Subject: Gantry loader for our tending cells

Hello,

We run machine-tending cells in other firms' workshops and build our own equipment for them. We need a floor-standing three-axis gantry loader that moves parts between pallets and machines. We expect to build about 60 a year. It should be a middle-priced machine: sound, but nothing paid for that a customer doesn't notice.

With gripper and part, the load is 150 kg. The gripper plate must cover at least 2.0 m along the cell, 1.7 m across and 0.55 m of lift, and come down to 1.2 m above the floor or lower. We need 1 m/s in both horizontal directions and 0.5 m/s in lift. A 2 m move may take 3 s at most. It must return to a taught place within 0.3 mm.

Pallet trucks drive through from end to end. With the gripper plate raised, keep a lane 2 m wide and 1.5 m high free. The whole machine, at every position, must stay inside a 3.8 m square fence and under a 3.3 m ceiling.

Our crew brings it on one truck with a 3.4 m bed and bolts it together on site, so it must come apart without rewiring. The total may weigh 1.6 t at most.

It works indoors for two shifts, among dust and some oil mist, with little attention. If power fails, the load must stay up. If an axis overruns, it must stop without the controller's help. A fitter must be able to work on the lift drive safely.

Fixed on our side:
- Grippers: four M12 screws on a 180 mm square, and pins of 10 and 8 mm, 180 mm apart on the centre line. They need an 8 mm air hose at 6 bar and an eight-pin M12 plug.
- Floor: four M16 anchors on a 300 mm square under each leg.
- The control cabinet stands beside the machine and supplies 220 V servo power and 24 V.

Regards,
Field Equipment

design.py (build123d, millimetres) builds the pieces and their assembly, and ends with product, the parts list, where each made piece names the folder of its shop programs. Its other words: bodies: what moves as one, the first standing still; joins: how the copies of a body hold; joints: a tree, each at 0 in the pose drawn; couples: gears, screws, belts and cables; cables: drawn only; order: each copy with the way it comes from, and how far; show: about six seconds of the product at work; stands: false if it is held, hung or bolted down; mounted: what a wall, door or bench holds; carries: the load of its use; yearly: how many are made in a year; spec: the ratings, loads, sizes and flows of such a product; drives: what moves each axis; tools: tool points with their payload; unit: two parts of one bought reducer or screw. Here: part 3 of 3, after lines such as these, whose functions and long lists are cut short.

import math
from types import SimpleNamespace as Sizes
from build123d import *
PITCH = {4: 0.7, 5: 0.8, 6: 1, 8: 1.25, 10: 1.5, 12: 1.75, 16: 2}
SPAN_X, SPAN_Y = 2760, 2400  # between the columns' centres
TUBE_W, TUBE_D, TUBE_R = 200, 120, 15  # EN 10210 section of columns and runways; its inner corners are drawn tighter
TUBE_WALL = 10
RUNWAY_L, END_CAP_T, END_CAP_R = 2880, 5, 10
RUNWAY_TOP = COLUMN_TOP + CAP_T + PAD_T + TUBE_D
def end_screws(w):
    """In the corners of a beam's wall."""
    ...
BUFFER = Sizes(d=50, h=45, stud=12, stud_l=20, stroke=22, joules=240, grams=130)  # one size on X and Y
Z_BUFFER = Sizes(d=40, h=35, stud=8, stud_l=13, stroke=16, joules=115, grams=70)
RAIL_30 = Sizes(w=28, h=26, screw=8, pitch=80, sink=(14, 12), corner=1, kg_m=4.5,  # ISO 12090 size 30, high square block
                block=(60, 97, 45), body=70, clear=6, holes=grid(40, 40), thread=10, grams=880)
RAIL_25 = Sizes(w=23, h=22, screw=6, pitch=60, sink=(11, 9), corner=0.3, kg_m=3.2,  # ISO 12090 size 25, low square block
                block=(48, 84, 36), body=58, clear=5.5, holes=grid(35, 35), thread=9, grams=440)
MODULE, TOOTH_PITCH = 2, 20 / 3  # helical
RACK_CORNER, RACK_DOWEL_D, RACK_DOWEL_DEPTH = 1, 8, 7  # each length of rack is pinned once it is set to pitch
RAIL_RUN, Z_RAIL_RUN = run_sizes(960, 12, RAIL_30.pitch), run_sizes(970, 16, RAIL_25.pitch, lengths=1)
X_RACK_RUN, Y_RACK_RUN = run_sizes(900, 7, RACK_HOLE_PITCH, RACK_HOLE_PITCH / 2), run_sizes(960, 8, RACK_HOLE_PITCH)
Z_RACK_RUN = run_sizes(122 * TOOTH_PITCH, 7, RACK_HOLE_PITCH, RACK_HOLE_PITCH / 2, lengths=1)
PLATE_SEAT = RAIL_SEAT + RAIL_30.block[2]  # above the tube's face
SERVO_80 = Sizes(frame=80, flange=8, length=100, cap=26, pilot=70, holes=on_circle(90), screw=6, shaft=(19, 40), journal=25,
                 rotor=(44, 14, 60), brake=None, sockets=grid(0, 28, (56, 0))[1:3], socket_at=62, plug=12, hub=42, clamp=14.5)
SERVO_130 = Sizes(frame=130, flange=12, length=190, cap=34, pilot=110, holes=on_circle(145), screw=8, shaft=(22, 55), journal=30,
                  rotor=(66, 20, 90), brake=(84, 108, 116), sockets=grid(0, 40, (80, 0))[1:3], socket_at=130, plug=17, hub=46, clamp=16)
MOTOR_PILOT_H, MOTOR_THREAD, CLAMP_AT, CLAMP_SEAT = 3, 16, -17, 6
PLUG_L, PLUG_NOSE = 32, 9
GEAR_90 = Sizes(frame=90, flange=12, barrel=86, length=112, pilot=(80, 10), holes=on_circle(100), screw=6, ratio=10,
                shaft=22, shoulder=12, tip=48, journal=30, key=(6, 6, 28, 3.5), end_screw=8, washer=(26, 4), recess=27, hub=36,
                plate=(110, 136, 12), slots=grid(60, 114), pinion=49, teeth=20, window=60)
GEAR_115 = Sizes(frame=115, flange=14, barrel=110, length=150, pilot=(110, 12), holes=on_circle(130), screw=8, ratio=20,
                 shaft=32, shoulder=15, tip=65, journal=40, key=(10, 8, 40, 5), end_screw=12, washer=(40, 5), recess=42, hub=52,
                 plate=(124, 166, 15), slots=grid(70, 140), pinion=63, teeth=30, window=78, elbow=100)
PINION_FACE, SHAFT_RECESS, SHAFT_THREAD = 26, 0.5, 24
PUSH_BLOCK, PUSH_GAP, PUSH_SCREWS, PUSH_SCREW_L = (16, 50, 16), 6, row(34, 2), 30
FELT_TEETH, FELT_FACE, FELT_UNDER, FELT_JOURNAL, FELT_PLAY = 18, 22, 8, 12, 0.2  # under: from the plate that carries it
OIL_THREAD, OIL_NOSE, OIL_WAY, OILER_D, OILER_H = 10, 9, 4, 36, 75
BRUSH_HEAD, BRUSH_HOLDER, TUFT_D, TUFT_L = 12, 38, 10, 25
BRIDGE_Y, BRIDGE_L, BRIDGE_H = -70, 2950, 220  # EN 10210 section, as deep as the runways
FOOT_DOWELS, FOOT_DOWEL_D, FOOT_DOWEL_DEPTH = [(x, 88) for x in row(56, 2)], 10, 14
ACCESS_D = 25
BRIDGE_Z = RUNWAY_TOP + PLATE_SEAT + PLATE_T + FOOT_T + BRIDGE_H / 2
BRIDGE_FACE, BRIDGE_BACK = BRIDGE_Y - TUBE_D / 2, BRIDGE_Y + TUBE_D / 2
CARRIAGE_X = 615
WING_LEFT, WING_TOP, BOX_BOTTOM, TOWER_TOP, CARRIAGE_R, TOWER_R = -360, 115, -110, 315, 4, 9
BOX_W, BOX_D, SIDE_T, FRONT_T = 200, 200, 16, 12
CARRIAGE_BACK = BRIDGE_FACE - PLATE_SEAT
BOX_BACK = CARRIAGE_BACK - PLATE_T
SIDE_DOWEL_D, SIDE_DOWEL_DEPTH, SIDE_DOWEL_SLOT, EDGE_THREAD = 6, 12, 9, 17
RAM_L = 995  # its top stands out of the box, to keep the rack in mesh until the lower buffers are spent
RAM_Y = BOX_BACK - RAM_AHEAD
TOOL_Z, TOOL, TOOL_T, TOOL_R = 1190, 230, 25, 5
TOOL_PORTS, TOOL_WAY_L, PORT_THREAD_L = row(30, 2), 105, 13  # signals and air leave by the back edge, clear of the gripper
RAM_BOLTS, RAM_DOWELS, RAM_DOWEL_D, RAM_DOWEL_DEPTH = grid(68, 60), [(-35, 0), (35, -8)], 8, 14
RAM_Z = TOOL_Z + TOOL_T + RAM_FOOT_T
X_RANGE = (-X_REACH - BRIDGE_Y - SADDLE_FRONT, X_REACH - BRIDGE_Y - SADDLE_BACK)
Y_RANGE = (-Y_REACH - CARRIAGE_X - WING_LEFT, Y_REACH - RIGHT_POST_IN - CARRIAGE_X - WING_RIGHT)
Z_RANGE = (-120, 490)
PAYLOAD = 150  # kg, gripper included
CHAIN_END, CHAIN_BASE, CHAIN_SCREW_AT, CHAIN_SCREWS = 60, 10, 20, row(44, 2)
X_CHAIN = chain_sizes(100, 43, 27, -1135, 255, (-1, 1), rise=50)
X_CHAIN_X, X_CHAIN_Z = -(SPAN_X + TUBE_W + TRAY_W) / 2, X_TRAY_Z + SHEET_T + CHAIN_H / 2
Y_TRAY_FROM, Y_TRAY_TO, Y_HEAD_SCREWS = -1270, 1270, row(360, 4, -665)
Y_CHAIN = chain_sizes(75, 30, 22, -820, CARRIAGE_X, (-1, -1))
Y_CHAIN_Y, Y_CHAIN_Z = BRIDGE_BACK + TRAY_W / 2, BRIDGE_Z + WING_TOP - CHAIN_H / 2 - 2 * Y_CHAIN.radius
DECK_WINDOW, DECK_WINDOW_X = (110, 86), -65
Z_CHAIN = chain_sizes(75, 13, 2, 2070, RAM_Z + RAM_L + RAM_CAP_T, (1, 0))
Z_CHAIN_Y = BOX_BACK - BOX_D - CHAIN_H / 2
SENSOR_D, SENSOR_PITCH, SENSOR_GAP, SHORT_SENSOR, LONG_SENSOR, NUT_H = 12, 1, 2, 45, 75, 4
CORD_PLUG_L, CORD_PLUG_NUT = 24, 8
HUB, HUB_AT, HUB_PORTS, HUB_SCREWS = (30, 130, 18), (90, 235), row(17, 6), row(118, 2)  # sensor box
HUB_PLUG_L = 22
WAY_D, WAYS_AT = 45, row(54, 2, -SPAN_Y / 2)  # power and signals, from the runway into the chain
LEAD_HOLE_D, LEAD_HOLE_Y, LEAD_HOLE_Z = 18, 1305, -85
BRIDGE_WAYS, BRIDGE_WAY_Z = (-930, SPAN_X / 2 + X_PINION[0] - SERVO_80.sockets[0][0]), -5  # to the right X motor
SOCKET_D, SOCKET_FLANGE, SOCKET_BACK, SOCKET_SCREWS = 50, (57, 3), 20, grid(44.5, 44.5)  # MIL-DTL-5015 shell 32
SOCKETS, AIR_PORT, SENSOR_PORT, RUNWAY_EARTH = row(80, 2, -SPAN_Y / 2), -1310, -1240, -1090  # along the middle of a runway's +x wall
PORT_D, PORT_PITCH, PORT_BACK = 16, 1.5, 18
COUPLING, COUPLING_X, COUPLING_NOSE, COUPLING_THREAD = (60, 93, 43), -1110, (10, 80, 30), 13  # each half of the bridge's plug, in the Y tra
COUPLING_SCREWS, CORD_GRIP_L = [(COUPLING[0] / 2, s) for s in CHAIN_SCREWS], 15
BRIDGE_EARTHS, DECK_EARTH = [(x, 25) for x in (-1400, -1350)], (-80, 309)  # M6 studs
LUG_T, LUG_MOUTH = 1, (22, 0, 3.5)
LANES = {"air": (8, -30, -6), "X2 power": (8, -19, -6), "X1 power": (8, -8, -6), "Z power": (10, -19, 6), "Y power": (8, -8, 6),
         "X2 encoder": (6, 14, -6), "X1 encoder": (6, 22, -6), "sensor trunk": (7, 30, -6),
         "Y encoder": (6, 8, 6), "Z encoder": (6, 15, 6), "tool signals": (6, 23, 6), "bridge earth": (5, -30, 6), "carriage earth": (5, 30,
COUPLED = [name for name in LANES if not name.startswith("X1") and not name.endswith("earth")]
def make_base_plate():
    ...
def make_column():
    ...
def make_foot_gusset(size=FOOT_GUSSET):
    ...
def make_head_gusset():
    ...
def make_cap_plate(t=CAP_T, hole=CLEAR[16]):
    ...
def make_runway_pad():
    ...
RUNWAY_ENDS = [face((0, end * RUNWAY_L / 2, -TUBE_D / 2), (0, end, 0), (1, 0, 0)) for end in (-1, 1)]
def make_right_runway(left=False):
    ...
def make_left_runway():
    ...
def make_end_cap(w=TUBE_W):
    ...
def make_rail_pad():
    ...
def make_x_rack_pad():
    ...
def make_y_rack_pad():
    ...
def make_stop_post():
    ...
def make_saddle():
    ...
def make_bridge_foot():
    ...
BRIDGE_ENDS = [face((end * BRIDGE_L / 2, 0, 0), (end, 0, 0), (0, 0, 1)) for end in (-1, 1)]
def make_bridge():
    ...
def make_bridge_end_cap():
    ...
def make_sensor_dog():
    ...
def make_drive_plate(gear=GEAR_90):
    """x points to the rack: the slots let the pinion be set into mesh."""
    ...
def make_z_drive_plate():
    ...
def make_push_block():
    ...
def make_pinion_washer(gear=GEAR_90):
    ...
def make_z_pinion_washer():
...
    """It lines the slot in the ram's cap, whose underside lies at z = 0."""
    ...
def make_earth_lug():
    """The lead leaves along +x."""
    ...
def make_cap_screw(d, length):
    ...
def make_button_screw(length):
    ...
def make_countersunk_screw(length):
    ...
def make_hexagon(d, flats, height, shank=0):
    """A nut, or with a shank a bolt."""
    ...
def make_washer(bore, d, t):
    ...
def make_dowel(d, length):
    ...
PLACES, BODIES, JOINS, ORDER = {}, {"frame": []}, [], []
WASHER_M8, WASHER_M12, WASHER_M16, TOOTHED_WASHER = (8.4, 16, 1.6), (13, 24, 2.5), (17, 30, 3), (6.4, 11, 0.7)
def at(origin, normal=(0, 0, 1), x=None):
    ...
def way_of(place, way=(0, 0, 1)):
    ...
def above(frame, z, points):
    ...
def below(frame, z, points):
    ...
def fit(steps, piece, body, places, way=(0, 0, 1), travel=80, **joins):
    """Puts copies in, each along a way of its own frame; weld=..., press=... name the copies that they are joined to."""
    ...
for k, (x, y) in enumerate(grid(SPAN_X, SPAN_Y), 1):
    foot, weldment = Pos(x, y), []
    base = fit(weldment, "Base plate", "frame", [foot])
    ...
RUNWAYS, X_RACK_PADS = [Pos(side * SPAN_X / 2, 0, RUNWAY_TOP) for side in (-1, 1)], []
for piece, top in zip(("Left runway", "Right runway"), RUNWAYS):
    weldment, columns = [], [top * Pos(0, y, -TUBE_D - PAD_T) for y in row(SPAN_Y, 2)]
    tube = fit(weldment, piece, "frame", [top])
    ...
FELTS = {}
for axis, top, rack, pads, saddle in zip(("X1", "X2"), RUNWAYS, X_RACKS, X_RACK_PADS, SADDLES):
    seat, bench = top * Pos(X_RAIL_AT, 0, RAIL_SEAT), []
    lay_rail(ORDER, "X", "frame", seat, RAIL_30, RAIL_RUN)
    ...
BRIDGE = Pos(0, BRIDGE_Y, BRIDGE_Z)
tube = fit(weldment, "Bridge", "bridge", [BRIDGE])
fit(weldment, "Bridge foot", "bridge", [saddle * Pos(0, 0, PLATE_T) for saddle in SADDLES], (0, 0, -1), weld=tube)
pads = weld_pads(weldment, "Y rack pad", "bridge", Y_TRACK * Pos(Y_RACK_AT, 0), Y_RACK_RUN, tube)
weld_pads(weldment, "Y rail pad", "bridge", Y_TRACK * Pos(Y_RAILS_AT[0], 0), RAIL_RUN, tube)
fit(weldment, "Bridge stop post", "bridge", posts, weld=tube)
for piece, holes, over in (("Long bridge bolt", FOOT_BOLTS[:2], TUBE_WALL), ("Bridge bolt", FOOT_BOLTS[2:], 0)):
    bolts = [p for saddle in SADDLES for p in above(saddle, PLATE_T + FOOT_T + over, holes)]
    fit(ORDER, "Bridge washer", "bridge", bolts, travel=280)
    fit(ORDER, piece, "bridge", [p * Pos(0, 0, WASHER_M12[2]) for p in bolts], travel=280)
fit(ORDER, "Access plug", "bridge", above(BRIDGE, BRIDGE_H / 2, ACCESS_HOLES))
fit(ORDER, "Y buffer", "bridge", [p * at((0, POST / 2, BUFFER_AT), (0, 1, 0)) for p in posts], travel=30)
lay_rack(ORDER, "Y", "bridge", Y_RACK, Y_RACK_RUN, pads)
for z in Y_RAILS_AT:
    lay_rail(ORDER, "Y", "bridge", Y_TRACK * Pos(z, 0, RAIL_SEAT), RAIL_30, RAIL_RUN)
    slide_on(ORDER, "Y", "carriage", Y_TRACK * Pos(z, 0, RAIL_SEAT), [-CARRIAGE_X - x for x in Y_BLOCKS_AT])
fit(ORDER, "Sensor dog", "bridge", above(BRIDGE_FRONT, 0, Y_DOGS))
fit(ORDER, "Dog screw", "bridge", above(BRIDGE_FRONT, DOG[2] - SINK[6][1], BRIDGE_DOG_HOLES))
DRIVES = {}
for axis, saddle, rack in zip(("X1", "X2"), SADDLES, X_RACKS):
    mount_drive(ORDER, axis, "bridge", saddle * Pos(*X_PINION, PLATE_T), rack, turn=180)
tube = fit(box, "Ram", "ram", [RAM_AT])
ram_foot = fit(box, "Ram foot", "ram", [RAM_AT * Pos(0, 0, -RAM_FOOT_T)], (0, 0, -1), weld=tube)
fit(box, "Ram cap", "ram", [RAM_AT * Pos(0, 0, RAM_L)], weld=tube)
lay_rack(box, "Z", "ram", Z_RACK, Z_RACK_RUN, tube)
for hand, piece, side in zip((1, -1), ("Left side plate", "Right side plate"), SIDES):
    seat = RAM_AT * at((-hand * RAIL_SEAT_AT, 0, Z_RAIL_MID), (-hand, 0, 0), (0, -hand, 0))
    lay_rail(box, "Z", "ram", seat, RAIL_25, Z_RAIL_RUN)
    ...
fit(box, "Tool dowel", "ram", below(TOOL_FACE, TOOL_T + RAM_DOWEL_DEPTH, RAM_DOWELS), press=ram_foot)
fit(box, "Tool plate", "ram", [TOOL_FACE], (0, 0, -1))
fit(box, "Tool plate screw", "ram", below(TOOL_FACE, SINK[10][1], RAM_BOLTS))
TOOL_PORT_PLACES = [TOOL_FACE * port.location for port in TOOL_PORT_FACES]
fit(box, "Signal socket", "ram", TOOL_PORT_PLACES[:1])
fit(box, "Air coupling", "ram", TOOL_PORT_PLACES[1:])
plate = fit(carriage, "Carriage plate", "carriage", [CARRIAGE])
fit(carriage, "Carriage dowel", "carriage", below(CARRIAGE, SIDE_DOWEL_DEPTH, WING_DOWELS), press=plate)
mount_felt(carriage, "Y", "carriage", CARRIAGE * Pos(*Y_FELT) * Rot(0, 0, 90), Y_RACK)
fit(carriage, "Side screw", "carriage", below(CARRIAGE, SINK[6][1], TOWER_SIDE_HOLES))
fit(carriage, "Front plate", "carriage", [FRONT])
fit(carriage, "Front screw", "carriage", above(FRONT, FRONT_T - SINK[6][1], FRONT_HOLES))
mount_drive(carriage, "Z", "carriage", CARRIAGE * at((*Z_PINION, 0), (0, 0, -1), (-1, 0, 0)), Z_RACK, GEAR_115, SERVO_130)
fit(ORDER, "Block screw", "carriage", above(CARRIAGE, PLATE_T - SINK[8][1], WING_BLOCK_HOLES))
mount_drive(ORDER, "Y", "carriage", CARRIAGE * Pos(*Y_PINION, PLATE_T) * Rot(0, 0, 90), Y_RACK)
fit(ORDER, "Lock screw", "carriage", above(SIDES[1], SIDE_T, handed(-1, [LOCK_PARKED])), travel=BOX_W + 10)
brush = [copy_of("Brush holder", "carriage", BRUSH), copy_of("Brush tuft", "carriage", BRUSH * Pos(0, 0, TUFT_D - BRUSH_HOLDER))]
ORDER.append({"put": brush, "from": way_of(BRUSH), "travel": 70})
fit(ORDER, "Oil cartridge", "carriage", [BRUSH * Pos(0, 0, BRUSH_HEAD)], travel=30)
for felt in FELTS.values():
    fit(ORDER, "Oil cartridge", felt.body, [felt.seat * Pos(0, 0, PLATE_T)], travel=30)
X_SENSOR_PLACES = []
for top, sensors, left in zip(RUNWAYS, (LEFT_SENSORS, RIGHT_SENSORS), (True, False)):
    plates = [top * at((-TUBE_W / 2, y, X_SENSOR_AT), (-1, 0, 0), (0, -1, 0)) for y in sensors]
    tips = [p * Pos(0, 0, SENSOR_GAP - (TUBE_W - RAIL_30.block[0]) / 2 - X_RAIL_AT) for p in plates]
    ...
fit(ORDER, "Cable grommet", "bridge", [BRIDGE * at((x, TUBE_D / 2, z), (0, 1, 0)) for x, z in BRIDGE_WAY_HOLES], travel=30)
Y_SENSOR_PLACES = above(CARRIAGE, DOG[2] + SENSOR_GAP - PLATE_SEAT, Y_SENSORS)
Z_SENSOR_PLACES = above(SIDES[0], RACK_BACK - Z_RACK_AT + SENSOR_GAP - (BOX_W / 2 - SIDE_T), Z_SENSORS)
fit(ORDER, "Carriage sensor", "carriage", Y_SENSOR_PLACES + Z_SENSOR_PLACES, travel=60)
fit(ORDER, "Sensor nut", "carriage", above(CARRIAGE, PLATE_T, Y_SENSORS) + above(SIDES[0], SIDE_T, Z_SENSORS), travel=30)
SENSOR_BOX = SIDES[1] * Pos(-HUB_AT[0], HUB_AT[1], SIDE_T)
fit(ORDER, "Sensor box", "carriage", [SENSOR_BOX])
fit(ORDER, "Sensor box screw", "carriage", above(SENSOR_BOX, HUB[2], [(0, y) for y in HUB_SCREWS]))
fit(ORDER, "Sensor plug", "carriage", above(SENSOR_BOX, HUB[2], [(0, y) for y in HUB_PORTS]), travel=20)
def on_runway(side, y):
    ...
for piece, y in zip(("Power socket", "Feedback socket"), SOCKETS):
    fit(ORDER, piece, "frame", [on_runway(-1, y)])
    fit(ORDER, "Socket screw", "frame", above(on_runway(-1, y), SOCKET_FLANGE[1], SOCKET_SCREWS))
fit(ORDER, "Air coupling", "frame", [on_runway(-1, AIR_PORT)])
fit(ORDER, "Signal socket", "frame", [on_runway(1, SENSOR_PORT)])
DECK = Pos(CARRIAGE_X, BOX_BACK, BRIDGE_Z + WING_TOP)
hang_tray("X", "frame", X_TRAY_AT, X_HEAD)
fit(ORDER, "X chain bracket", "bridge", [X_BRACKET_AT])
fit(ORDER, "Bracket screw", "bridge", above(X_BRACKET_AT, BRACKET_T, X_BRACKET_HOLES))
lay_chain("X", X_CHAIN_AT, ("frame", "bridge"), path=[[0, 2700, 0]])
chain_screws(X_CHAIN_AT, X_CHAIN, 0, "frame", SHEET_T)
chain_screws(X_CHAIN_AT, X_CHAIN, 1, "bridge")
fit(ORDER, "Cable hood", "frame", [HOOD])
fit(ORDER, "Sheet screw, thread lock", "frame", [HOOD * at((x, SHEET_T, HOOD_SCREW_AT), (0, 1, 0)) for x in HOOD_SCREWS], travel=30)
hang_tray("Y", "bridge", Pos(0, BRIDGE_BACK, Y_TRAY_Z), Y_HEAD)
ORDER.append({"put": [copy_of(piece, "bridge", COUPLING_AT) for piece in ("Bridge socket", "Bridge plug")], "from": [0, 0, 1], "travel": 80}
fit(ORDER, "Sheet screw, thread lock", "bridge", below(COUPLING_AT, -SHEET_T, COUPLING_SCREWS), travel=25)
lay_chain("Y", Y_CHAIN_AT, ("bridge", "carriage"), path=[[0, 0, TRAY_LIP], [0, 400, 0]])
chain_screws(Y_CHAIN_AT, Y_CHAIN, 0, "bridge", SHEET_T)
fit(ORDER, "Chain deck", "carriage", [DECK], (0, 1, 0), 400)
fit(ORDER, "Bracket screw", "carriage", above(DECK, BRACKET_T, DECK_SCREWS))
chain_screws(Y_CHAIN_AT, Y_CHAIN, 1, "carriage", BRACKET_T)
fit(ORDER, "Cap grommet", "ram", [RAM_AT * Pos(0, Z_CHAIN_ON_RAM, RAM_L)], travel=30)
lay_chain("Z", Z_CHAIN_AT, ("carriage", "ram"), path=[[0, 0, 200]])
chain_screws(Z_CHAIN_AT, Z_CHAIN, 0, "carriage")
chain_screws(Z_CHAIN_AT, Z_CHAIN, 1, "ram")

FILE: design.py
def earth_stud(body, place):
    """Returns the mouth of its lug."""
    lug = place * Pos(0, 0, TOOTHED_WASHER[2])
    for piece, seat in (("Earth washer", place), ("Earth lug", lug), ("Earth screw", lug * Pos(0, 0, LUG_T))):
        fit(ORDER, piece, body, [seat], travel=20)
    return (lug * Pos(LUG_MOUTH)).position


for side in (-1, 1):
    earth_stud("frame", on_runway(side, RUNWAY_EARTH))
BRIDGE_LUGS = [earth_stud("bridge", BRIDGE * at((x, TUBE_D / 2, z), (0, 1, 0), (way, 0, 0))) for (x, z), way in zip(BRIDGE_EARTHS, (-1, 1))]
DECK_LUG = earth_stud("carriage", below(DECK, 0, [DECK_EARTH])[0])

# ---- end caps, when the wiring is done
for piece, body, w, ends in (("End cap", "frame", TUBE_W, [top * end.location for top in RUNWAYS for end in RUNWAY_ENDS]),
                             ("Bridge end cap", "bridge", BRIDGE_H, [BRIDGE * end.location for end in BRIDGE_ENDS])):
    fit(ORDER, piece, body, ends, travel=30)
    fit(ORDER, "End cap screw", body, [p for end in ends for p in above(end, END_CAP_T, end_screws(w))], travel=30)


# ================================================================ cables
def cable(d, corners, finish="black rubber"):
    """Through corners (body, x, y, z), or with a bend's own radius as a fifth number."""
    points, through = [Vector(c[1:4]) for c in corners], []
    ways = [(b - a).normalized() for a, b in zip(points, points[1:])]
    stations = [(corners[0][0], points[0], ways[0])]
    for corner, point, before, after in zip(corners[1:], points[1:], ways, ways[1:]):
        leg = (corner[4] if len(corner) > 4 else 3.3 * d) * math.tan(math.radians(before.get_angle(after)) / 2)
        stations += [(corner[0], point - before * leg, before), (corner[0], point + after * leg, after)]
    for body, point, way in stations + [(corners[-1][0], points[-1], ways[-1])]:
        if not through or (point - Vector(through[-1][1])).length > 2:
            through.append([body, [round(v, 2) for v in point], [round(v, 4) for v in way]])
    return {"d": d, "finish": finish, "through": through}


def on(body, *corners):
    return [(body, *corner) for corner in corners]


BUNDLE, LEAD_D = 19, 4
OVER_DECK, DECK_WAY = BRIDGE_Z + WING_TOP + 20, CARRIAGE_X + DECK_WINDOW_X
UNDER_X_PLUGS = BRIDGE_Z + BRIDGE_WAY_Z


def to_bridge(name):
    """From its socket across the left runway, and through the X chain."""
    d, w, r = LANES[name]
    signal = w > 0
    across = w - math.copysign(BUNDLE, w)
    socket = on_runway(-1, AIR_PORT) * Pos(0, 0, -PORT_BACK) if name == "air" else on_runway(-1, SOCKETS[signal]) * Pos(across, r, -SOCKET_BACK)
    start, y = socket.position, WAYS_AT[signal] + across
    low, high, bend = X_CHAIN_Z + r, X_CHAIN_Z + 2 * X_CHAIN.radius - r, X_CHAIN.radius - r
    return [*on("frame", start, start - Vector(30, 0, 0), (-SPAN_X / 2 - 60, y, low), (X_CHAIN_X + w, y, low)),
            *on("bridge", *[(X_CHAIN_X + w, X_CHAIN.bend + bend, z, bend) for z in (low, high)],
                (X_CHAIN_X + w, X_CHAIN.moving + CHAIN_END, high + X_CHAIN.rise))], X_CHAIN_X + w, high + X_CHAIN.rise


def in_y_tray(name):
    """y and z of its lane."""
    return Y_CHAIN_Y + LANES[name][1], Y_CHAIN_Z - LANES[name][2]


def to_coupling(name):
    corners, x, z = to_bridge(name)
    y, low = in_y_tray(name)
    end = COUPLING_X - COUPLING[0] + CORD_GRIP_L
    return corners + on("bridge", (x, y, z), (Y_TRAY_FROM, y, z), (end - CORD_GRIP_L - 20, y, low), (end, y, low))


def from_coupling(name):
    return on("bridge", (COUPLING_X + COUPLING[0] - CORD_GRIP_L, *in_y_tray(name)))


def to_left_motor(name, plug):
    corners, x, z = to_bridge(name)
    return corners + on("bridge", (x, X_CHAIN.moving - 25, z), (x, plug.Y, UNDER_X_PLUGS), (plug.X, plug.Y, UNDER_X_PLUGS), plug)


def to_right_motor(name, plug):
    """Through the bridge's tube."""
    y, low = in_y_tray(name)
    s, z, floor = (-5 if "power" in name else 5), UNDER_X_PLUGS, BRIDGE_Z - BRIDGE_H / 2 + TUBE_WALL + 6
    way_in, way_out = BRIDGE_WAYS[0] + s, BRIDGE_WAYS[1] - s
    return from_coupling(name) + on("bridge", (way_in - 95, y, low), (way_in - 45, y, z), (way_in, y, z), (way_in, BRIDGE_Y + s, z),
                                    (way_in + 300, BRIDGE_Y + s, floor), (way_out - 300, BRIDGE_Y + s, floor), (way_out, BRIDGE_Y + s, z),
                                    (way_out, BRIDGE_BACK + 60, z), (plug.X, plug.Y, z), plug)


def through_y_chain(name):
    (y, low), r = in_y_tray(name), LANES[name][2]
    high, bend = Y_CHAIN_Z + 2 * Y_CHAIN.radius + r, Y_CHAIN.radius + r
    return [("bridge", Y_CHAIN.fixed - 40, y, low), *on("carriage", *[(Y_CHAIN.bend + bend, y, z, bend) for z in (low, high)])], y, high


def to_carriage(name):
    chain, y, high = through_y_chain(name)
    return from_coupling(name) + chain, y, high


def bridge_earth():
    corners, x, z = to_bridge("bridge earth")
    return corners + on("bridge", (x, X_CHAIN.moving - 25, z), (x, BRIDGE_LUGS[0].Y, BRIDGE_LUGS[0].Z), BRIDGE_LUGS[0])


def carriage_earth():
    chain, y, z = through_y_chain("carriage earth")
    start = BRIDGE_LUGS[1]
    return [*on("bridge", start, start + Vector(40, 0, 0), (COUPLING_X, y, start.Z), (COUPLING_X + 150, y, chain[0][3])), *chain,
            *on("carriage", (Y_CHAIN.moving - 15, y, z), DECK_LUG + Vector(14, 0, 0), DECK_LUG)]


def to_y_motor(name, plug):
    corners, y, z = to_carriage(name)
    return corners + on("carriage", (DECK_WAY + 35, y, z), (DECK_WAY - 25, y, OVER_DECK), (plug.X, y, OVER_DECK),
                        (plug.X, BOX_BACK - 25, OVER_DECK), (plug.X, plug.Y + 25, plug.Z), plug)


def to_z_motor(name, plug):
    corners, y, z = to_carriage(name)
    return corners + on("carriage", (DECK_WAY + 20, y, z), (DECK_WAY + 20, y, plug.Z), (CARRIAGE_X + 130, y, plug.Z), (plug.X - 30, plug.Y, plug.Z), plug)


def to_box_side(name, lane):
    """Up through the deck and across to its lane, outside the right side plate."""
    corners, y, z = to_carriage(name)
    return corners + on("carriage", (DECK_WAY - 5, y, z), (DECK_WAY - 5, y, OVER_DECK), (CARRIAGE_X + lane, y, OVER_DECK))


def to_tool(name, lane, w, r, port):
    end = (port * Pos(0, 0, -PORT_BACK)).position
    x, front, back, bend = CARRIAGE_X + w, Z_CHAIN_Y + r, Z_CHAIN_Y + 2 * Z_CHAIN.radius - r, Z_CHAIN.radius - r
    return [*to_box_side(name, lane), *on("carriage", (CARRIAGE_X + lane, front, OVER_DECK), (x, front, OVER_DECK)),
            *on("ram", *[(x, y, Z_CHAIN.bend + bend, bend) for y in (front, back)], (x, back, RAM_Z + RAM_L - 100),
                (end.X, RAM_Y - 8, RAM_Z + 100), (end.X, RAM_Y - 8, end.Z), end)]


def coil(xs, y, z, width, height, count):
    """Spare lead, wound flat against a side face: the corners of a square spiral that starts from (y, z)."""
    square = [(y, z), (y + width, z), (y + width, z + height), (y, z + height)]
    return [(xs[0] + (xs[1] - xs[0]) * k / (count - 1), *square[k % 4], abs(width) / 2 - 0.5) for k in range(count)]


def x_sensor_lead(sensor, side, s, end, spare=None):
    """From the plug on a runway's sensor, past its coil, in through the grommet and along the tube to its socket."""
    x, start = side * SPAN_X / 2, (sensor * Pos(0, 0, SHORT_SENSOR + CORD_PLUG_L)).position
    y, z, wall = math.copysign(LEAD_HOLE_Y, start.Y) + s, RUNWAY_TOP + LEAD_HOLE_Z, x - TUBE_W / 2
    turns = coil((wall - 36, wall - 18), y, RUNWAY_TOP + spare[0], spare[1], abs(spare[1]), 12) if spare else []
    return on("frame", start, (start.X - 20, start.Y, start.Z), *turns, (wall - (18 if spare else 50), y, z), (x + 2 * s, y, z), (x + 2 * s, end.Y, end.Z), end)


def carriage_lead(k, sensor):
    """From a Y or Z sensor to its port of the sensor box."""
    start = (sensor * Pos(0, 0, LONG_SENSOR)).position
    port = (SENSOR_BOX * Pos(0, HUB_PORTS[k], HUB[2] + HUB_PLUG_L)).position
    out = port.X + 18 + 6 * (k % 3)
    if k < 3:
        return on("carriage", start, (start.X, port.Y, start.Z), (out, port.Y, port.Z), port)
    top, behind, left = BRIDGE_Z + TOWER_TOP - 15 - 7 * (5 - k), CARRIAGE_BACK + 7, CARRIAGE_X - BOX_W / 2
    spare = coil((left - 28, left - 8), BOX_BACK - 140, top - 80, 80, 80, 11) if k == 5 else []
    turns = [(x, BOX_BACK - 140 + (80 if n % 4 > 1 else 0), top - (80 if n % 4 in (0, 3) else 0), r) for n, (x, _, _, r) in enumerate(spare[:10])]
    climb = turns or [(left - 35 - 6 * (4 - k), start.Y + 8, top)]
    return on("carriage", start, (start.X - 18 - 6 * (k == 3), start.Y, start.Z), *climb, (left - (8 if spare else 30), behind, top), (out, behind, top), (out, port.Y, port.Z), port)


FEEDBACK = (on_runway(-1, SOCKETS[1]) * Pos(0, 0, -SOCKET_BACK)).position
RIGHT_PORT = (on_runway(1, SENSOR_PORT) * Pos(0, 0, -PORT_BACK)).position
TRUNK_END = (SENSOR_BOX * Pos(0, -HUB[1] / 2, HUB[2] / 2)).position
CABLES = [cable(LANES[name][0], to_coupling(name), "black plastic" if name == "air" else "black rubber") for name in COUPLED]
CABLES += [cable(LANES[f"{axis} {kind}"][0], route(f"{axis} {kind}", plug))
           for axis, route in (("X1", to_left_motor), ("X2", to_right_motor), ("Y", to_y_motor), ("Z", to_z_motor))
           for kind, plug in zip(("power", "encoder"), DRIVES[axis].plugs)]
CABLES += [cable(LANES["sensor trunk"][0], to_box_side("sensor trunk", TRUNK_END.X - CARRIAGE_X) + on("carriage", (TRUNK_END.X, TRUNK_END.Y, OVER_DECK), TRUNK_END)),
           cable(LANES["tool signals"][0], to_tool("tool signals", 117, -BUNDLE, -4, TOOL_PORT_PLACES[0])),
           cable(LANES["air"][0], to_tool("air", 126, BUNDLE, 4, TOOL_PORT_PLACES[1]), "black plastic"),
           *[cable(LANES["bridge earth"][0], route(), "#8fae2b plastic") for route in (bridge_earth, carriage_earth)],
           cable(LEAD_D, x_sensor_lead(X_SENSOR_PLACES[0], -1, 2.5, FEEDBACK + Vector(0, -4, -15), (-40, 60))),
           cable(LEAD_D, x_sensor_lead(X_SENSOR_PLACES[1], -1, -2.5, FEEDBACK + Vector(0, 4, -15))),
           cable(LEAD_D, x_sensor_lead(X_SENSOR_PLACES[2], 1, -2.5, RIGHT_PORT + Vector(0, 0, -2.5), (-115, -80))),
           cable(LEAD_D, x_sensor_lead(X_SENSOR_PLACES[3], 1, 2.5, RIGHT_PORT + Vector(0, 0, 2.5), (-70, 76))),
           *[cable(LEAD_D, carriage_lead(k, sensor)) for k, sensor in enumerate(Y_SENSOR_PLACES + Z_SENSOR_PLACES[::-1])]]

if __name__ == "__main__":
    def copies(piece, shape):
        return [place * shape for place in PLACES[piece]]

    assembly = Compound(children=[
        *copies("Base plate", make_base_plate()),  # Base plate
        *copies("Column", make_column()),  # Column
        *copies("Foot gusset", make_foot_gusset()),  # Foot gusset
        *copies("Head gusset", make_head_gusset()),  # Head gusset
        *copies("Cap plate", make_cap_plate()),  # Cap plate
        *copies("Runway pad", make_runway_pad()),  # Runway pad
        *copies("Left runway", make_left_runway()),  # Left runway
        *copies("Right runway", make_right_runway()),  # Right runway
        *copies("End cap", make_end_cap()),  # End cap
        *copies("X rail pad", make_rail_pad()),  # X rail pad
        *copies("X rack pad", make_x_rack_pad()),  # X rack pad
        *copies("Stop post", make_stop_post()),  # Stop post

        *copies("Saddle", make_saddle()),  # Saddle
        *copies("Bridge", make_bridge()),  # Bridge
        *copies("Bridge end cap", make_bridge_end_cap()),  # Bridge end cap
        *copies("Bridge foot", make_bridge_foot()),  # Bridge foot
        *copies("Y rail pad", make_rail_pad()),  # Y rail pad
        *copies("Y rack pad", make_y_rack_pad()),  # Y rack pad
        *copies("Bridge stop post", make_stop_post()),  # Bridge stop post
        *copies("Sensor dog", make_sensor_dog()),  # Sensor dog
        *copies("Drive plate", make_drive_plate()),  # Drive plate
        *copies("Z drive plate", make_z_drive_plate()),  # Z drive plate
        *copies("Push block", make_push_block()),  # Push block
        *copies("Pinion washer", make_pinion_washer()),  # Pinion washer
        *copies("Z pinion washer", make_z_pinion_washer()),  # Z pinion washer
        *copies("Carriage plate", make_carriage_plate()),  # Carriage plate
        *copies("Left side plate", make_left_side_plate()),  # Left side plate
        *copies("Right side plate", make_right_side_plate()),  # Right side plate
        *copies("Front plate", make_front_plate()),  # Front plate
        *copies("Z stop", make_z_stop()),  # Z stop
        *copies("Ram", make_ram()),  # Ram
        *copies("Ram foot", make_ram_foot()),  # Ram foot
        *copies("Ram cap", make_ram_cap()),  # Ram cap
        *copies("Tool plate", make_tool_plate()),  # Tool plate
        *copies("X tray head", make_x_tray_head()),  # X tray head
        *copies("Y tray head", make_y_tray_head()),  # Y tray head
        *copies("Tray section", make_tray_section()),  # Tray section
        *copies("Cable hood", make_cable_hood()),  # Cable hood
        *copies("X chain bracket", make_x_chain_bracket()),  # X chain bracket
        *copies("Chain deck", make_chain_deck()),  # Chain deck
        *copies("Sensor plate", make_sensor_plate()),  # Sensor plate
        *copies("X rail", make_rail(RAIL_30, RAIL_RUN)),  # X rail
        *copies("Rail cap", make_rail_cap()),  # Rail cap
        *copies("X guide block", make_block(RAIL_30)),  # X guide block
        *copies("Y rail", make_rail(RAIL_30, RAIL_RUN)),  # Y rail
        *copies("Y guide block", make_block(RAIL_30)),  # Y guide block
        *copies("Z rail", make_rail(RAIL_25, Z_RAIL_RUN)),  # Z rail
        *copies("Z guide block", make_block(RAIL_25)),  # Z guide block
        *copies("X rack", make_rack(X_RACK_RUN)),  # X rack
        *copies("Y rack", make_rack(Y_RACK_RUN)),  # Y rack
        *copies("Z rack", make_rack(Z_RACK_RUN)),  # Z rack
        *copies("Pinion", make_pinion(GEAR_90)),  # Pinion
        *copies("Z pinion", make_pinion(GEAR_115)),  # Z pinion
        *copies("Pinion key", make_key(GEAR_90)),  # Pinion key
        *copies("Z pinion key", make_key(GEAR_115)),  # Z pinion key
        *copies("Felt axle", make_felt_axle()),  # Felt axle
        *copies("Felt pinion", make_felt_pinion()),  # Felt pinion
        *copies("Brush holder", make_brush_holder()),  # Brush holder
        *copies("Brush tuft", make_brush_tuft()),  # Brush tuft
        *copies("Oil cartridge", make_oiler()),  # Oil cartridge
        *copies("Reducer housing", make_reducer_housing(GEAR_90, SERVO_80)),  # Reducer housing
        *copies("Reducer output", make_reducer_output(GEAR_90)),  # Reducer output
        *copies("Reducer input", make_reducer_input(GEAR_90, SERVO_80)),  # Reducer input
        *copies("Z reducer housing", make_reducer_housing(GEAR_115, SERVO_130)),  # Z reducer housing
        *copies("Z reducer output", make_reducer_output(GEAR_115)),  # Z reducer output
        *copies("Z reducer input", make_reducer_input(GEAR_115, SERVO_130)),  # Z reducer input
        *copies("Servo case", make_servo_case(SERVO_80)),  # Servo case
        *copies("Servo rotor", make_servo_rotor(SERVO_80)),  # Servo rotor
        *copies("Z servo case", make_servo_case(SERVO_130)),  # Z servo case
        *copies("Z servo rotor", make_servo_rotor(SERVO_130)),  # Z servo rotor
        *copies("Motor plug", make_motor_plug(SERVO_80)),  # Motor plug
        *copies("Z motor plug", make_motor_plug(SERVO_130)),  # Z motor plug
        *copies("X chain, fixed part", make_drag_chain(X_CHAIN, False)),  # X chain, fixed part
        *copies("X chain, moving part", make_drag_chain(X_CHAIN, True)),  # X chain, moving part
        *copies("Y chain, fixed part", make_drag_chain(Y_CHAIN, False)),  # Y chain, fixed part
        *copies("Y chain, moving part", make_drag_chain(Y_CHAIN, True)),  # Y chain, moving part
        *copies("Z chain, fixed part", make_drag_chain(Z_CHAIN, False)),  # Z chain, fixed part
        *copies("Z chain, moving part", make_drag_chain(Z_CHAIN, True)),  # Z chain, moving part
        *copies("X buffer", make_buffer(BUFFER)),  # X buffer
        *copies("Y buffer", make_buffer(BUFFER)),  # Y buffer
        *copies("Z buffer", make_buffer(Z_BUFFER)),  # Z buffer
        *copies("X sensor", make_sensor(SHORT_SENSOR)),  # X sensor
        *copies("X sensor plug", make_cord_plug()),  # X sensor plug
        *copies("Carriage sensor", make_sensor(LONG_SENSOR)),  # Carriage sensor
        *copies("Sensor nut", make_hexagon(SENSOR_D, 17, NUT_H)),  # Sensor nut
        *copies("Sensor box", make_sensor_box()),  # Sensor box
        *copies("Sensor plug", make_sensor_plug()),  # Sensor plug
        *copies("Power socket", make_base_socket()),  # Power socket
        *copies("Feedback socket", make_base_socket()),  # Feedback socket
        *copies("Bridge socket", make_coupling_half(1)),  # Bridge socket
        *copies("Bridge plug", make_coupling_half(-1)),  # Bridge plug
        *copies("Signal socket", make_port(10)),  # Signal socket
        *copies("Air coupling", make_port(8, 6)),  # Air coupling
        *copies("Cable grommet", make_grommet(WAY_D, WAY_D - 6)),  # Cable grommet
        *copies("Lead grommet", make_grommet(LEAD_HOLE_D, LEAD_HOLE_D - 6)),  # Lead grommet
        *copies("Access plug", make_grommet(ACCESS_D, 0)),  # Access plug
        *copies("Cap grommet", make_cap_grommet()),  # Cap grommet
        *copies("Earth lug", make_earth_lug()),  # Earth lug
        *copies("Earth washer", make_washer(*TOOTHED_WASHER)),  # Earth washer
        *copies("Earth screw", make_cap_screw(6, 8)),  # Earth screw
        *copies("Runway bolt", make_cap_screw(16, 35)),  # Runway bolt
        *copies("Runway washer", make_washer(*WASHER_M16)),  # Runway washer
        *copies("Rail screw", make_cap_screw(8, 25)),  # Rail screw
        *copies("Z rail screw", make_cap_screw(6, 20)),  # Z rail screw
        *copies("Rack screw", make_cap_screw(6, 25)),  # Rack screw
        *copies("Block screw", make_cap_screw(8, 20)),  # Block screw
        *copies("Z block screw", make_cap_screw(6, 16)),  # Z block screw
        *copies("Bridge bolt", make_cap_screw(12, 40)),  # Bridge bolt
        *copies("Long bridge bolt", make_cap_screw(12, 50)),  # Long bridge bolt
        *copies("Bridge washer", make_washer(*WASHER_M12)),  # Bridge washer
        *copies("Bridge dowel", make_dowel(FOOT_DOWEL_D, 30)),  # Bridge dowel
        *copies("Side dowel", make_dowel(SIDE_DOWEL_D, 20)),  # Side dowel
        *copies("Carriage dowel", make_dowel(SIDE_DOWEL_D, 20)),  # Carriage dowel
        *copies("Tool dowel", make_dowel(RAM_DOWEL_D, 24)),  # Tool dowel
        *copies("Rack dowel", make_dowel(RACK_DOWEL_D, 30)),  # Rack dowel
        *copies("Dog screw", make_cap_screw(6, 20)),  # Dog screw
        *copies("Reducer screw, thread lock", make_cap_screw(6, 16)),  # Reducer screw, thread lock
        *copies("Z reducer screw, thread lock", make_cap_screw(8, 20)),  # Z reducer screw, thread lock
        *copies("Motor screw", make_cap_screw(6, 20)),  # Motor screw
        *copies("Z motor screw", make_cap_screw(8, 25)),  # Z motor screw
        *copies("Hub screw", make_cap_screw(5, 16)),  # Hub screw
        *copies("Pinion screw, thread lock", make_cap_screw(8, 20)),  # Pinion screw, thread lock
        *copies("Z pinion screw, thread lock", make_hexagon(12, 18, 7.5, 25)),  # Z pinion screw, thread lock
        *copies("Push block screw", make_cap_screw(6, 25)),  # Push block screw
        *copies("Push screw", make_cap_screw(6, PUSH_SCREW_L)),  # Push screw
        *copies("Push nut", make_hexagon(6, 10, 5.2)),  # Push nut
        *copies("Drive screw", make_cap_screw(8, 30)),  # Drive screw
        *copies("Drive washer", make_washer(*WASHER_M8)),  # Drive washer
        *copies("Side screw", make_cap_screw(6, 25)),  # Side screw
        *copies("Front screw", make_cap_screw(6, 20)),  # Front screw
        *copies("Z stop screw, thread lock", make_cap_screw(8, 20)),  # Z stop screw, thread lock
        *copies("Lock screw", make_cap_screw(16, BOX_W)),  # Lock screw
        *copies("End cap screw", make_countersunk_screw(16)),  # End cap screw
        *copies("Tool plate screw", make_cap_screw(10, 30)),  # Tool plate screw
        *copies("Bracket screw", make_cap_screw(6, 16)),  # Bracket screw
        *copies("Chain screw", make_cap_screw(6, 16)),  # Chain screw
        *copies("Sheet screw, thread lock", make_button_screw(12)),  # Sheet screw, thread lock
        *copies("Sensor box screw", make_cap_screw(4, 25)),  # Sensor box screw
        *copies("Socket screw", make_cap_screw(4, 12)),  # Socket screw
    ])

STEEL, C45, SHEET, ALUMINIUM = "mild steel S235", "steel C45", "steel DC01", "aluminium 6061-T6"
FRAME_PAINT, BRIDGE_PAINT, ZINC, BLACK, ANODISED = "#e2e1de paint", "#a9aaa8 paint", "zinc steel", "blackened steel", "aluminium"
SERVO = "AC servo motor, 80 frame, 750 W 220 V, 2.39 N m, 3000 rpm rated, 6000 top, multi-turn absolute encoder"
Z_SERVO = "AC servo motor, 130 frame, 1500 W 220 V, 4.8 N m, 3000 rpm, multi-turn absolute encoder, 24 V spring brake 9 N m"
FELT = f"felt lubricating pinion, helical, module 2, {FELT_TEETH} teeth, on its hollow axle M10"
OIL_BRUSH = "felt oil brush in its holder M16 x 1.5"
BRIDGE_COUPLING = "keyed modular coupling, size 16 B, with cord grips: power modules 500 V 40 A, shielded signal modules, air module 8 mm"
REDUCER, Z_REDUCER = "planetary reducer, 90 frame, 10:1, for peaks of 68 N m", "right-angle planetary reducer, 115 frame, 20:1, for peaks of 223 N m"


def made(folder, material, finish):
    return {"folder": folder, "material": material, "finish": finish}


def bought(name, grams, finish="steel", material="steel", threads=()):
    return {"bought": name, "grams": round(grams, 1), "finish": finish, "material": material, **({"threads": threads} if threads else {})}


def thread(d, start, end, pitch=None, male=False):
    return {"male": male, "d": d, "pitch": pitch or PITCH[d], "from": list(start), "to": list(end)}


def guide_name(axis, rail):
    return f"profile rail guide, size {30 if rail is RAIL_30 else 25}, hardened and ground, with ball blocks, for axis {axis}"


def bought_rail(axis, rail, run):
    return bought(guide_name(axis, rail), rail.kg_m * run.length)


def bought_block(axis, rail):
    top = rail.block[2]
    return bought(guide_name(axis, rail), rail.grams, threads=[thread(rail.screw, (x, y, top), (x, y, top - rail.thread)) for x, y in rail.holes])


def bought_rack(run):
    return bought(f"helical rack, module 2, 24 x 24, hardened and ground, {run.length:.0f} long", 3.9 * run.length, BLACK)


def bought_pinion(gear, grams):
    return bought(f"helical pinion, module 2, {gear.teeth} teeth, case-hardened and ground, bore {gear.shaft} with keyway", grams)


def bought_chain(chain, moving):
    inserts = [thread(6, hole.origin, hole.origin - hole.z_dir * CHAIN_BASE) for hole in chain_holes(chain, moving) if chain.bases[moving] < 0]
    links = chain.links - chain.resting if moving else chain.resting
    return bought(f"drag chain 45 x 75, R{chain.radius}, {chain.links} links, with end brackets and tie combs", 130 * (links + 1), "black plastic", "PA6-GF30", inserts)


def bought_buffer(size, finish):
    return bought(f"elastomer end buffer {size.d} x {size.h}, stroke {size.stroke}, {size.joules} J, with steel cap and M{size.stud} stud", size.grams,
                  finish, "TPU", [thread(size.stud, (0, 0, 0), (0, 0, -size.stud_l), male=True)])


def bought_sensor(length):
    return bought(f"inductive proximity switch M12 x {length}, 24 V PNP, 4 mm", length * 0.5, "nickel", "brass",
                  [thread(SENSOR_D, (0, 0, 0), (0, 0, length), SENSOR_PITCH, True)])


def bought_plug(servo, amps, grams):
    return bought(f"keyed servo plug with cord grip, M{servo.plug} coupling; 630 V {amps} A in its power coding", grams, "black plastic", "PA6",
                  [thread(servo.plug, (0, 0, 0), (0, 0, PLUG_NOSE), 1, True)])


def housing_threads(gear, servo):
    seat = motor_seat(gear)
    return ([thread(gear.screw, (x, y, 0), (x, y, gear.flange)) for x, y in gear.holes]
            + [thread(servo.screw, seat.from_local_coords((x, y, 0)), seat.from_local_coords((x, y, -MOTOR_THREAD))) for x, y in servo.holes])


def shaft_thread(gear):
    return [thread(gear.end_screw, (0, 0, -gear.tip), (0, 0, SHAFT_THREAD - gear.tip))]


def hub_thread(servo):
    return [thread(5, (servo.clamp, -0.75, CLAMP_AT), (servo.clamp, -14, CLAMP_AT))]


def socket_threads(servo):
    return [thread(servo.plug, (x, y, servo.socket_at), (x, y, servo.socket_at + PLUG_NOSE + 2), 1) for x, y in servo.sockets]


PORT_THREAD = [thread(PORT_D, (0, 0, 0), (0, 0, -10), PORT_PITCH, True)]
SLIDES = {"X1": ("X travel", "X rack-1", -1), "X2": ("X travel", "X rack-2", -1), "Y": ("Y cross", "Y rack-1", 1), "Z": ("Z lift", "Z rack-1", 1)}


def on_rack(axis, part, wheel, teeth):
    slide, rack, hand = SLIDES[axis]
    return {"follows": f"{axis} {part}", "drive": slide, "ratio": hand * 360 / (teeth * TOOTH_PITCH), "between": [wheel, rack]}


product = {
    "name": "Three-axis gantry loading robot",
    "yearly": 60,  # built to order; an estimate
    "pieces": {
        "Base plate": made("base_plate", STEEL, FRAME_PAINT),
        "Column": made("column", STEEL, FRAME_PAINT),
        "Foot gusset": made("foot_gusset", STEEL, FRAME_PAINT),
        "Head gusset": made("head_gusset", STEEL, FRAME_PAINT),
        "Cap plate": made("cap_plate", STEEL, FRAME_PAINT),
        "Runway pad": made("runway_pad", STEEL, FRAME_PAINT),
        "Left runway": made("left_runway", STEEL, FRAME_PAINT),
        "Right runway": made("right_runway", STEEL, FRAME_PAINT),
        "End cap": made("end_cap", STEEL, FRAME_PAINT),
        "X rail pad": made("rail_pad", STEEL, FRAME_PAINT),
        "X rack pad": made("x_rack_pad", STEEL, FRAME_PAINT),
        "Stop post": made("stop_post", STEEL, FRAME_PAINT),
        "Saddle": made("saddle", STEEL, FRAME_PAINT),
        "Bridge": made("bridge", STEEL, BRIDGE_PAINT),
        "Bridge end cap": made("bridge_end_cap", STEEL, BRIDGE_PAINT),
        "Bridge foot": made("bridge_foot", STEEL, BRIDGE_PAINT),
        "Y rail pad": made("rail_pad", STEEL, BRIDGE_PAINT),
        "Y rack pad": made("y_rack_pad", STEEL, BRIDGE_PAINT),
        "Bridge stop post": made("stop_post", STEEL, BRIDGE_PAINT),
        "Sensor dog": made("sensor_dog", STEEL, BRIDGE_PAINT),
        "Drive plate": made("drive_plate", STEEL, BLACK),
        "Z drive plate": made("z_drive_plate", STEEL, BLACK),
        "Push block": made("push_block", STEEL, ZINC),
        "Pinion washer": made("pinion_washer", C45, BLACK),
        "Z pinion washer": made("z_pinion_washer", C45, BLACK),
        "Carriage plate": made("carriage_plate", ALUMINIUM, ANODISED),
        "Left side plate": made("left_side_plate", ALUMINIUM, ANODISED),
        "Right side plate": made("right_side_plate", ALUMINIUM, ANODISED),
        "Front plate": made("front_plate", ALUMINIUM, ANODISED),
        "Z stop": made("z_stop", STEEL, ZINC),
        "Ram": made("ram", STEEL, BRIDGE_PAINT),
        "Ram foot": made("ram_foot", STEEL, BRIDGE_PAINT),
        "Ram cap": made("ram_cap", STEEL, BRIDGE_PAINT),
        "Tool plate": made("tool_plate", STEEL, ZINC),
        "X tray head": made("x_tray_head", SHEET, BRIDGE_PAINT),
        "Y tray head": made("y_tray_head", SHEET, BRIDGE_PAINT),
        "Tray section": made("tray_section", SHEET, BRIDGE_PAINT),
        "Cable hood": made("cable_hood", SHEET, "black paint"),
        "X chain bracket": made("x_chain_bracket", STEEL, FRAME_PAINT),
        "Chain deck": made("chain_deck", STEEL, BRIDGE_PAINT),
        "Sensor plate": made("sensor_plate", STEEL, ZINC),
        "X rail": bought_rail("X", RAIL_30, RAIL_RUN),
        "Rail cap": bought("hole cap for a size 30 profile rail", 0.7, "black plastic", "acetal (POM)"),
        "X guide block": bought_block("X", RAIL_30),
        "Y rail": bought_rail("Y", RAIL_30, RAIL_RUN),
        "Y guide block": bought_block("Y", RAIL_30),
        "Z rail": bought_rail("Z", RAIL_25, Z_RAIL_RUN),
        "Z guide block": bought_block("Z", RAIL_25),
        # The X and Y racks are butted from three lengths, each pinned to its pad; each run is drawn as one
        "X rack": bought_rack(X_RACK_RUN),
        "Y rack": bought_rack(Y_RACK_RUN),
        "Z rack": bought_rack(Z_RACK_RUN),
        "Pinion": bought_pinion(GEAR_90, 300),
        "Z pinion": bought_pinion(GEAR_115, 770),
        "Pinion key": bought("parallel key DIN 6885 A 6x6x28", 8),
        "Z pinion key": bought("parallel key DIN 6885 A 10x8x40", 24),
        "Felt axle": bought(FELT, 40, threads=[thread(OIL_THREAD, (0, 0, 0), (0, 0, OIL_NOSE), male=True)]),
        "Felt pinion": bought(FELT, 10, "grey felt", "felt"),
        "Brush holder": bought(OIL_BRUSH, 60, "nickel", "brass", [thread(PORT_D, (0, 0, 0), (0, 0, -PORT_THREAD_L), PORT_PITCH, True),
                                                                 thread(OIL_THREAD, (0, 0, BRUSH_HEAD), (0, 0, 0))]),
        "Brush tuft": bought(OIL_BRUSH, 1, "grey felt", "felt"),
        "Oil cartridge": bought("single-point lubricator, gas-driven, 30 ml, M10", 80, "grey plastic", "PA6", [thread(OIL_THREAD, (0, 0, 0), (0, 0, -OIL_NOSE), male=True)]),
        "Reducer housing": bought(REDUCER, 2500, ANODISED, threads=housing_threads(GEAR_90, SERVO_80)),
        "Reducer output": bought(REDUCER, 900, threads=shaft_thread(GEAR_90)),
        "Reducer input": bought(REDUCER, 300, threads=hub_thread(SERVO_80)),
        "Z reducer housing": bought(Z_REDUCER, 8400, ANODISED, threads=housing_threads(GEAR_115, SERVO_130)),
        "Z reducer output": bought(Z_REDUCER, 2400, threads=shaft_thread(GEAR_115)),
        "Z reducer input": bought(Z_REDUCER, 900, threads=hub_thread(SERVO_130)),
        "Servo case": bought(SERVO, 1800, "black paint", "aluminium", socket_threads(SERVO_80)),
        "Servo rotor": bought(SERVO, 700),
        "Z servo case": bought(Z_SERVO, 5600, "black paint", "aluminium", socket_threads(SERVO_130)),
        "Z servo rotor": bought(Z_SERVO, 2900),
        "Motor plug": bought_plug(SERVO_80, 16, 25),
        "Z motor plug": bought_plug(SERVO_130, 20, 60),
        "X chain, fixed part": bought_chain(X_CHAIN, False),
        "X chain, moving part": bought_chain(X_CHAIN, True),
        "Y chain, fixed part": bought_chain(Y_CHAIN, False),
        "Y chain, moving part": bought_chain(Y_CHAIN, True),
        "Z chain, fixed part": bought_chain(Z_CHAIN, False),
        "Z chain, moving part": bought_chain(Z_CHAIN, True),
        "X buffer": bought_buffer(BUFFER, "black rubber"),
        "Y buffer": bought_buffer(BUFFER, "#c9a24a plastic"),
        "Z buffer": bought_buffer(Z_BUFFER, "black rubber"),
        "X sensor": bought_sensor(SHORT_SENSOR),
        "X sensor plug": bought("keyed M12 sensor plug, 4 pins, moulded on its lead", 15, "black plastic", "PA6",
                                [thread(SENSOR_D, (0, 0, 0), (0, 0, -CORD_PLUG_NUT), SENSOR_PITCH)]),
        "Carriage sensor": bought_sensor(LONG_SENSOR),
        "Sensor nut": bought("lock nut M12 x 1, 17 across flats, sold with the switch", 4, "nickel", "brass", [thread(SENSOR_D, (0, 0, 0), (0, 0, NUT_H), SENSOR_PITCH)]),
        "Sensor box": bought("passive sensor distribution box, 6 x M8, 24 V 2 A", 110, "black plastic", "PBT-GF30",
                             [thread(8, (0, y, HUB[2]), (0, y, HUB[2] - 9), 1) for y in HUB_PORTS]),
        "Sensor plug": bought("keyed M8 sensor plug, 3 pins", 6, "black plastic", "PA6", [thread(8, (0, 0, 0), (0, 0, -7), 1, True)]),
        "Power socket": bought("keyed flange socket, shell 32, 23 pins, 500 V, 13 A lasting, 22 A peak", 160, "nickel", "aluminium"),
        "Feedback socket": bought("keyed flange socket, shell 32, 54 pins, 50 V 5 A, shielded", 150, "nickel", "aluminium"),
        "Bridge socket": bought(BRIDGE_COUPLING, 450, "grey paint", "aluminium", [thread(6, (x, y, 0), (x, y, COUPLING_THREAD)) for x, y in COUPLING_SCREWS]),
        "Bridge plug": bought(BRIDGE_COUPLING, 380, "grey paint", "aluminium"),
        "Signal socket": bought("keyed M12 panel socket, 8 pins, 24 V 2 A", 20, "nickel", "brass", PORT_THREAD),
        "Air coupling": bought("push-in bulkhead coupling for 8 mm hose, 10 bar", 25, "nickel", "brass", PORT_THREAD),
        "Cable grommet": bought("rubber grommet 45 x 39", 8, "black rubber", "rubber EPDM"),
        "Lead grommet": bought("rubber grommet 18 x 12", 3, "black rubber", "rubber EPDM"),
        "Access plug": bought("blind rubber grommet 25", 4, "grey rubber", "rubber EPDM"),
        "Cap grommet": bought("oval rubber grommet 70 x 26", 10, "black rubber", "rubber EPDM"),
        "Earth lug": bought("crimp ring terminal DIN 46234, M6, 2.5 mm2", 3, "tin", "copper"),
        "Earth washer": bought("serrated lock washer DIN 6798 A 6.4", 0.4, ZINC),
        "Earth screw": {"bought": "ISO4762 M6x8"},
        "Runway bolt": {"bought": "ISO4762 M16x35"},
        "Runway washer": {"bought": "ISO7089 M16"},
        "Rail screw": {"bought": "ISO4762 M8x25"},
        "Z rail screw": {"bought": "ISO4762 M6x20"},
        "Rack screw": {"bought": "ISO4762 M6x25"},
        "Block screw": {"bought": "ISO4762 M8x20"},
        "Z block screw": {"bought": "ISO4762 M6x16"},
        "Bridge bolt": {"bought": "ISO4762 M12x40"},
        "Long bridge bolt": {"bought": "ISO4762 M12x50"},
        "Bridge washer": {"bought": "ISO7089 M12"},
        "Bridge dowel": {"bought": "ISO2338 10x30"},
        "Side dowel": {"bought": "ISO2338 6x20"},
        "Carriage dowel": {"bought": "ISO2338 6x20"},
        "Tool dowel": {"bought": "ISO2338 8x24"},
        "Rack dowel": {"bought": "ISO2338 8x30"},
        "Dog screw": {"bought": "ISO4762 M6x20"},
        "Reducer screw, thread lock": {"bought": "ISO4762 M6x16"},
        "Z reducer screw, thread lock": {"bought": "ISO4762 M8x20"},
        "Motor screw": {"bought": "ISO4762 M6x20"},
        "Z motor screw": {"bought": "ISO4762 M8x25"},
        "Hub screw": {"bought": "ISO4762 M5x16"},
        "Pinion screw, thread lock": {"bought": "ISO4762 M8x20"},
        "Z pinion screw, thread lock": {"bought": "ISO4017 M12x25"},
        "Push block screw": {"bought": "ISO4762 M6x25"},
        "Push screw": {"bought": "ISO4762 M6x30"},
        "Push nut": {"bought": "ISO4032 M6"},
        "Drive screw": {"bought": "ISO4762 M8x30"},
        "Drive washer": {"bought": "ISO7089 M8"},
        "Side screw": {"bought": "ISO4762 M6x25"},
        "Front screw": {"bought": "ISO4762 M6x20"},
        "Z stop screw, thread lock": {"bought": "ISO4762 M8x20"},
        "Lock screw": {"bought": "ISO4762 M16x200"},
        "End cap screw": {"bought": "ISO10642 M5x16", "finish": FRAME_PAINT},
        "Tool plate screw": {"bought": "ISO4762 M10x30"},
        "Bracket screw": {"bought": "ISO4762 M6x16"},
        "Chain screw": {"bought": "ISO4762 M6x16"},
        "Sheet screw, thread lock": {"bought": "ISO7380 M6x12"},
        "Sensor box screw": {"bought": "ISO4762 M4x25"},
        "Socket screw": {"bought": "ISO4762 M4x12"},
    },
    "bodies": BODIES,
    "joins": JOINS,

    "joints": [
        {"name": "X travel", "type": "slide", "on": "frame", "moves": "bridge", "at": [0, BRIDGE_Y, RUNWAY_TOP + PLATE_SEAT], "axis": [0, 1, 0], "range": X_RANGE},
        {"name": "Y cross", "type": "slide", "on": "bridge", "moves": "carriage", "at": [CARRIAGE_X, CARRIAGE_BACK, BRIDGE_Z], "axis": [1, 0, 0], "range": Y_RANGE},
        {"name": "Z lift", "type": "slide", "on": "carriage", "moves": "ram", "at": [CARRIAGE_X, RAM_Y, BRIDGE_Z], "axis": [0, 0, 1], "range": Z_RANGE},
        *[{"name": f"{axis} {part}", "type": "hinge", "on": drive.body, "moves": f"{axis} {part}", "at": list(place.position), "axis": way_of(place)}
          for axis, drive in DRIVES.items() for part, place in (("pinion", drive.flange), ("rotor", drive.motor))],
        *[{"name": f"{axis} felt", "type": "hinge", "on": felt.body, "moves": f"{axis} felt", "at": list(felt.seat.position), "axis": way_of(felt.seat)}
          for axis, felt in FELTS.items()],
    ],
    "couples": [
        *[on_rack(axis, "pinion", drive.pinion, drive.gear.teeth) for axis, drive in DRIVES.items()],
        *[on_rack(axis, "felt", felt.pinion, FELT_TEETH) for axis, felt in FELTS.items()],
        *[{"follows": f"{axis} rotor", "drive": f"{axis} pinion", "ratio": drive.gear.ratio, "between": drive.reducer[:0:-1], "unit": True} for axis, drive in DRIVES.items()],
    ],
    # The controller keeps the two X drives in step; no shaft joins them. The Z drive limits its motor to 2.5 times the rated torque.
    # Force at the rack: motor torque x ratio x efficiency (0.97 for one stage, 0.94 with the bevel) / pitch radius.
    # At full speed the X and Y motors turn at 4500 rpm, where they last at two thirds of their rated torque.
    "drives": [
        {"joint": "X travel", "by": DRIVES["X1"].servo, "rated": 725, "peak": 3200, "speed": 1000},
        {"joint": "X travel", "by": DRIVES["X2"].servo, "rated": 725, "peak": 3200, "speed": 1000},
        {"joint": "Y cross", "by": DRIVES["Y"].servo, "rated": 725, "peak": 3200, "speed": 1000},
        {"joint": "Z lift", "by": DRIVES["Z"].servo, "rated": 2830, "peak": 7000, "speed": 500, "brake": True},
    ],
    "tools": [{"on": "Tool plate-1", "at": [CARRIAGE_X, RAM_Y, TOOL_Z], "payload_kg": PAYLOAD}],
    # The cabinet (380 V three-phase, 6 kVA) stands apart; its cables end at the sockets on the runways' near ends.
    # The X chain's cables plug into the left X motor and the bridge's coupling, which feeds the right X motor and the carriage,
    # so that columns, runways and bridge part without unwiring, and each chain's set of cables is changed alone.
    # Motor rails: drives X1, X2 and Y give 220 V, 4.8 A rated and 14.4 A peak, each through a shielded 4G1.0 cable (8 mm);
    #   drive Z gives 220 V, 7.6 A rated and 19 A peak through a 4G1.5 + 2 x 0.75 cable (10 mm). All pass the power socket (13 A a pin, 22 A at peak).
    # Brake rail: 24 V, 0.9 A from the safety relay's brake output, on the pair in the Z motor cable.
    # Encoder rails: 5 V, 0.3 A and serial data from each drive, through a shielded cable (6 mm) and the feedback socket.
    # Sensor rail: 24 V, 2 A from the cabinet's supply; each switch has a controller input. X1 origin and X- limit reach the feedback socket,
    #   X2 origin and X+ limit the right runway's socket; the three Y and three Z switches share the sensor box and its trunk (7 mm).
    #   In the cabinet each X limit also goes to both X drives' own inputs, which stop them directly and hold them stopped until reset.
    # Tool: 24 V, 2 A and six signals (6 mm), and air at 6 bar (8 mm hose), to the socket and the coupling in the tool plate.
    # Earth: each motor by the green-yellow core of its cable; each portal by the stud on its runway, where the site's lead lands;
    #   the bridge and the carriage by a 2.5 mm2 lead (5 mm) from the power socket to their own studs. The ram carries 24 V only.
    # Breakers, the 24 V fuses, and each drive's overload trip for its motor are in the cabinet.
    # Cables are tied to the combs at both ends of each chain; the ties are left out
    # The stop button, on the cabinet, opens the safety relay: the drives stop, the Z brake falls in, and torque is removed.
    "cables": CABLES,
    # Weldments are milled, ground, tapped and painted before anything bought goes on. Cables are pulled in, and sockets and couplings
    # connected, before these are screwed home; the order lists the solid pieces only
    "order": ORDER,
    "show": [
        {"move": {"Z lift": 200}, "seconds": 1},
        {"move": {"X travel": -900, "Y cross": -1300}, "seconds": 1.7},
        {"move": {"Z lift": -120}, "seconds": 1.1},
        {"move": {"Z lift": 200}, "seconds": 1.1},
        {"move": {"X travel": 0, "Y cross": 0}, "seconds": 1.7},
        {"move": {"Z lift": 0}, "seconds": 1},
    ],
    "carries": [{"on": ["Tool plate-1"], "newtons": round(PAYLOAD * 9.81)}],
    "stands": False,
    "mounted": [f"Base plate-{k}" for k in range(1, 5)],  # anchored on site, inside the cell's fence: racks and pinions run open
    # Volts are the drives' output, watts the four motors together.
    "spec": {"grams": 1400000, "volts": 220, "watts": 3750},
}
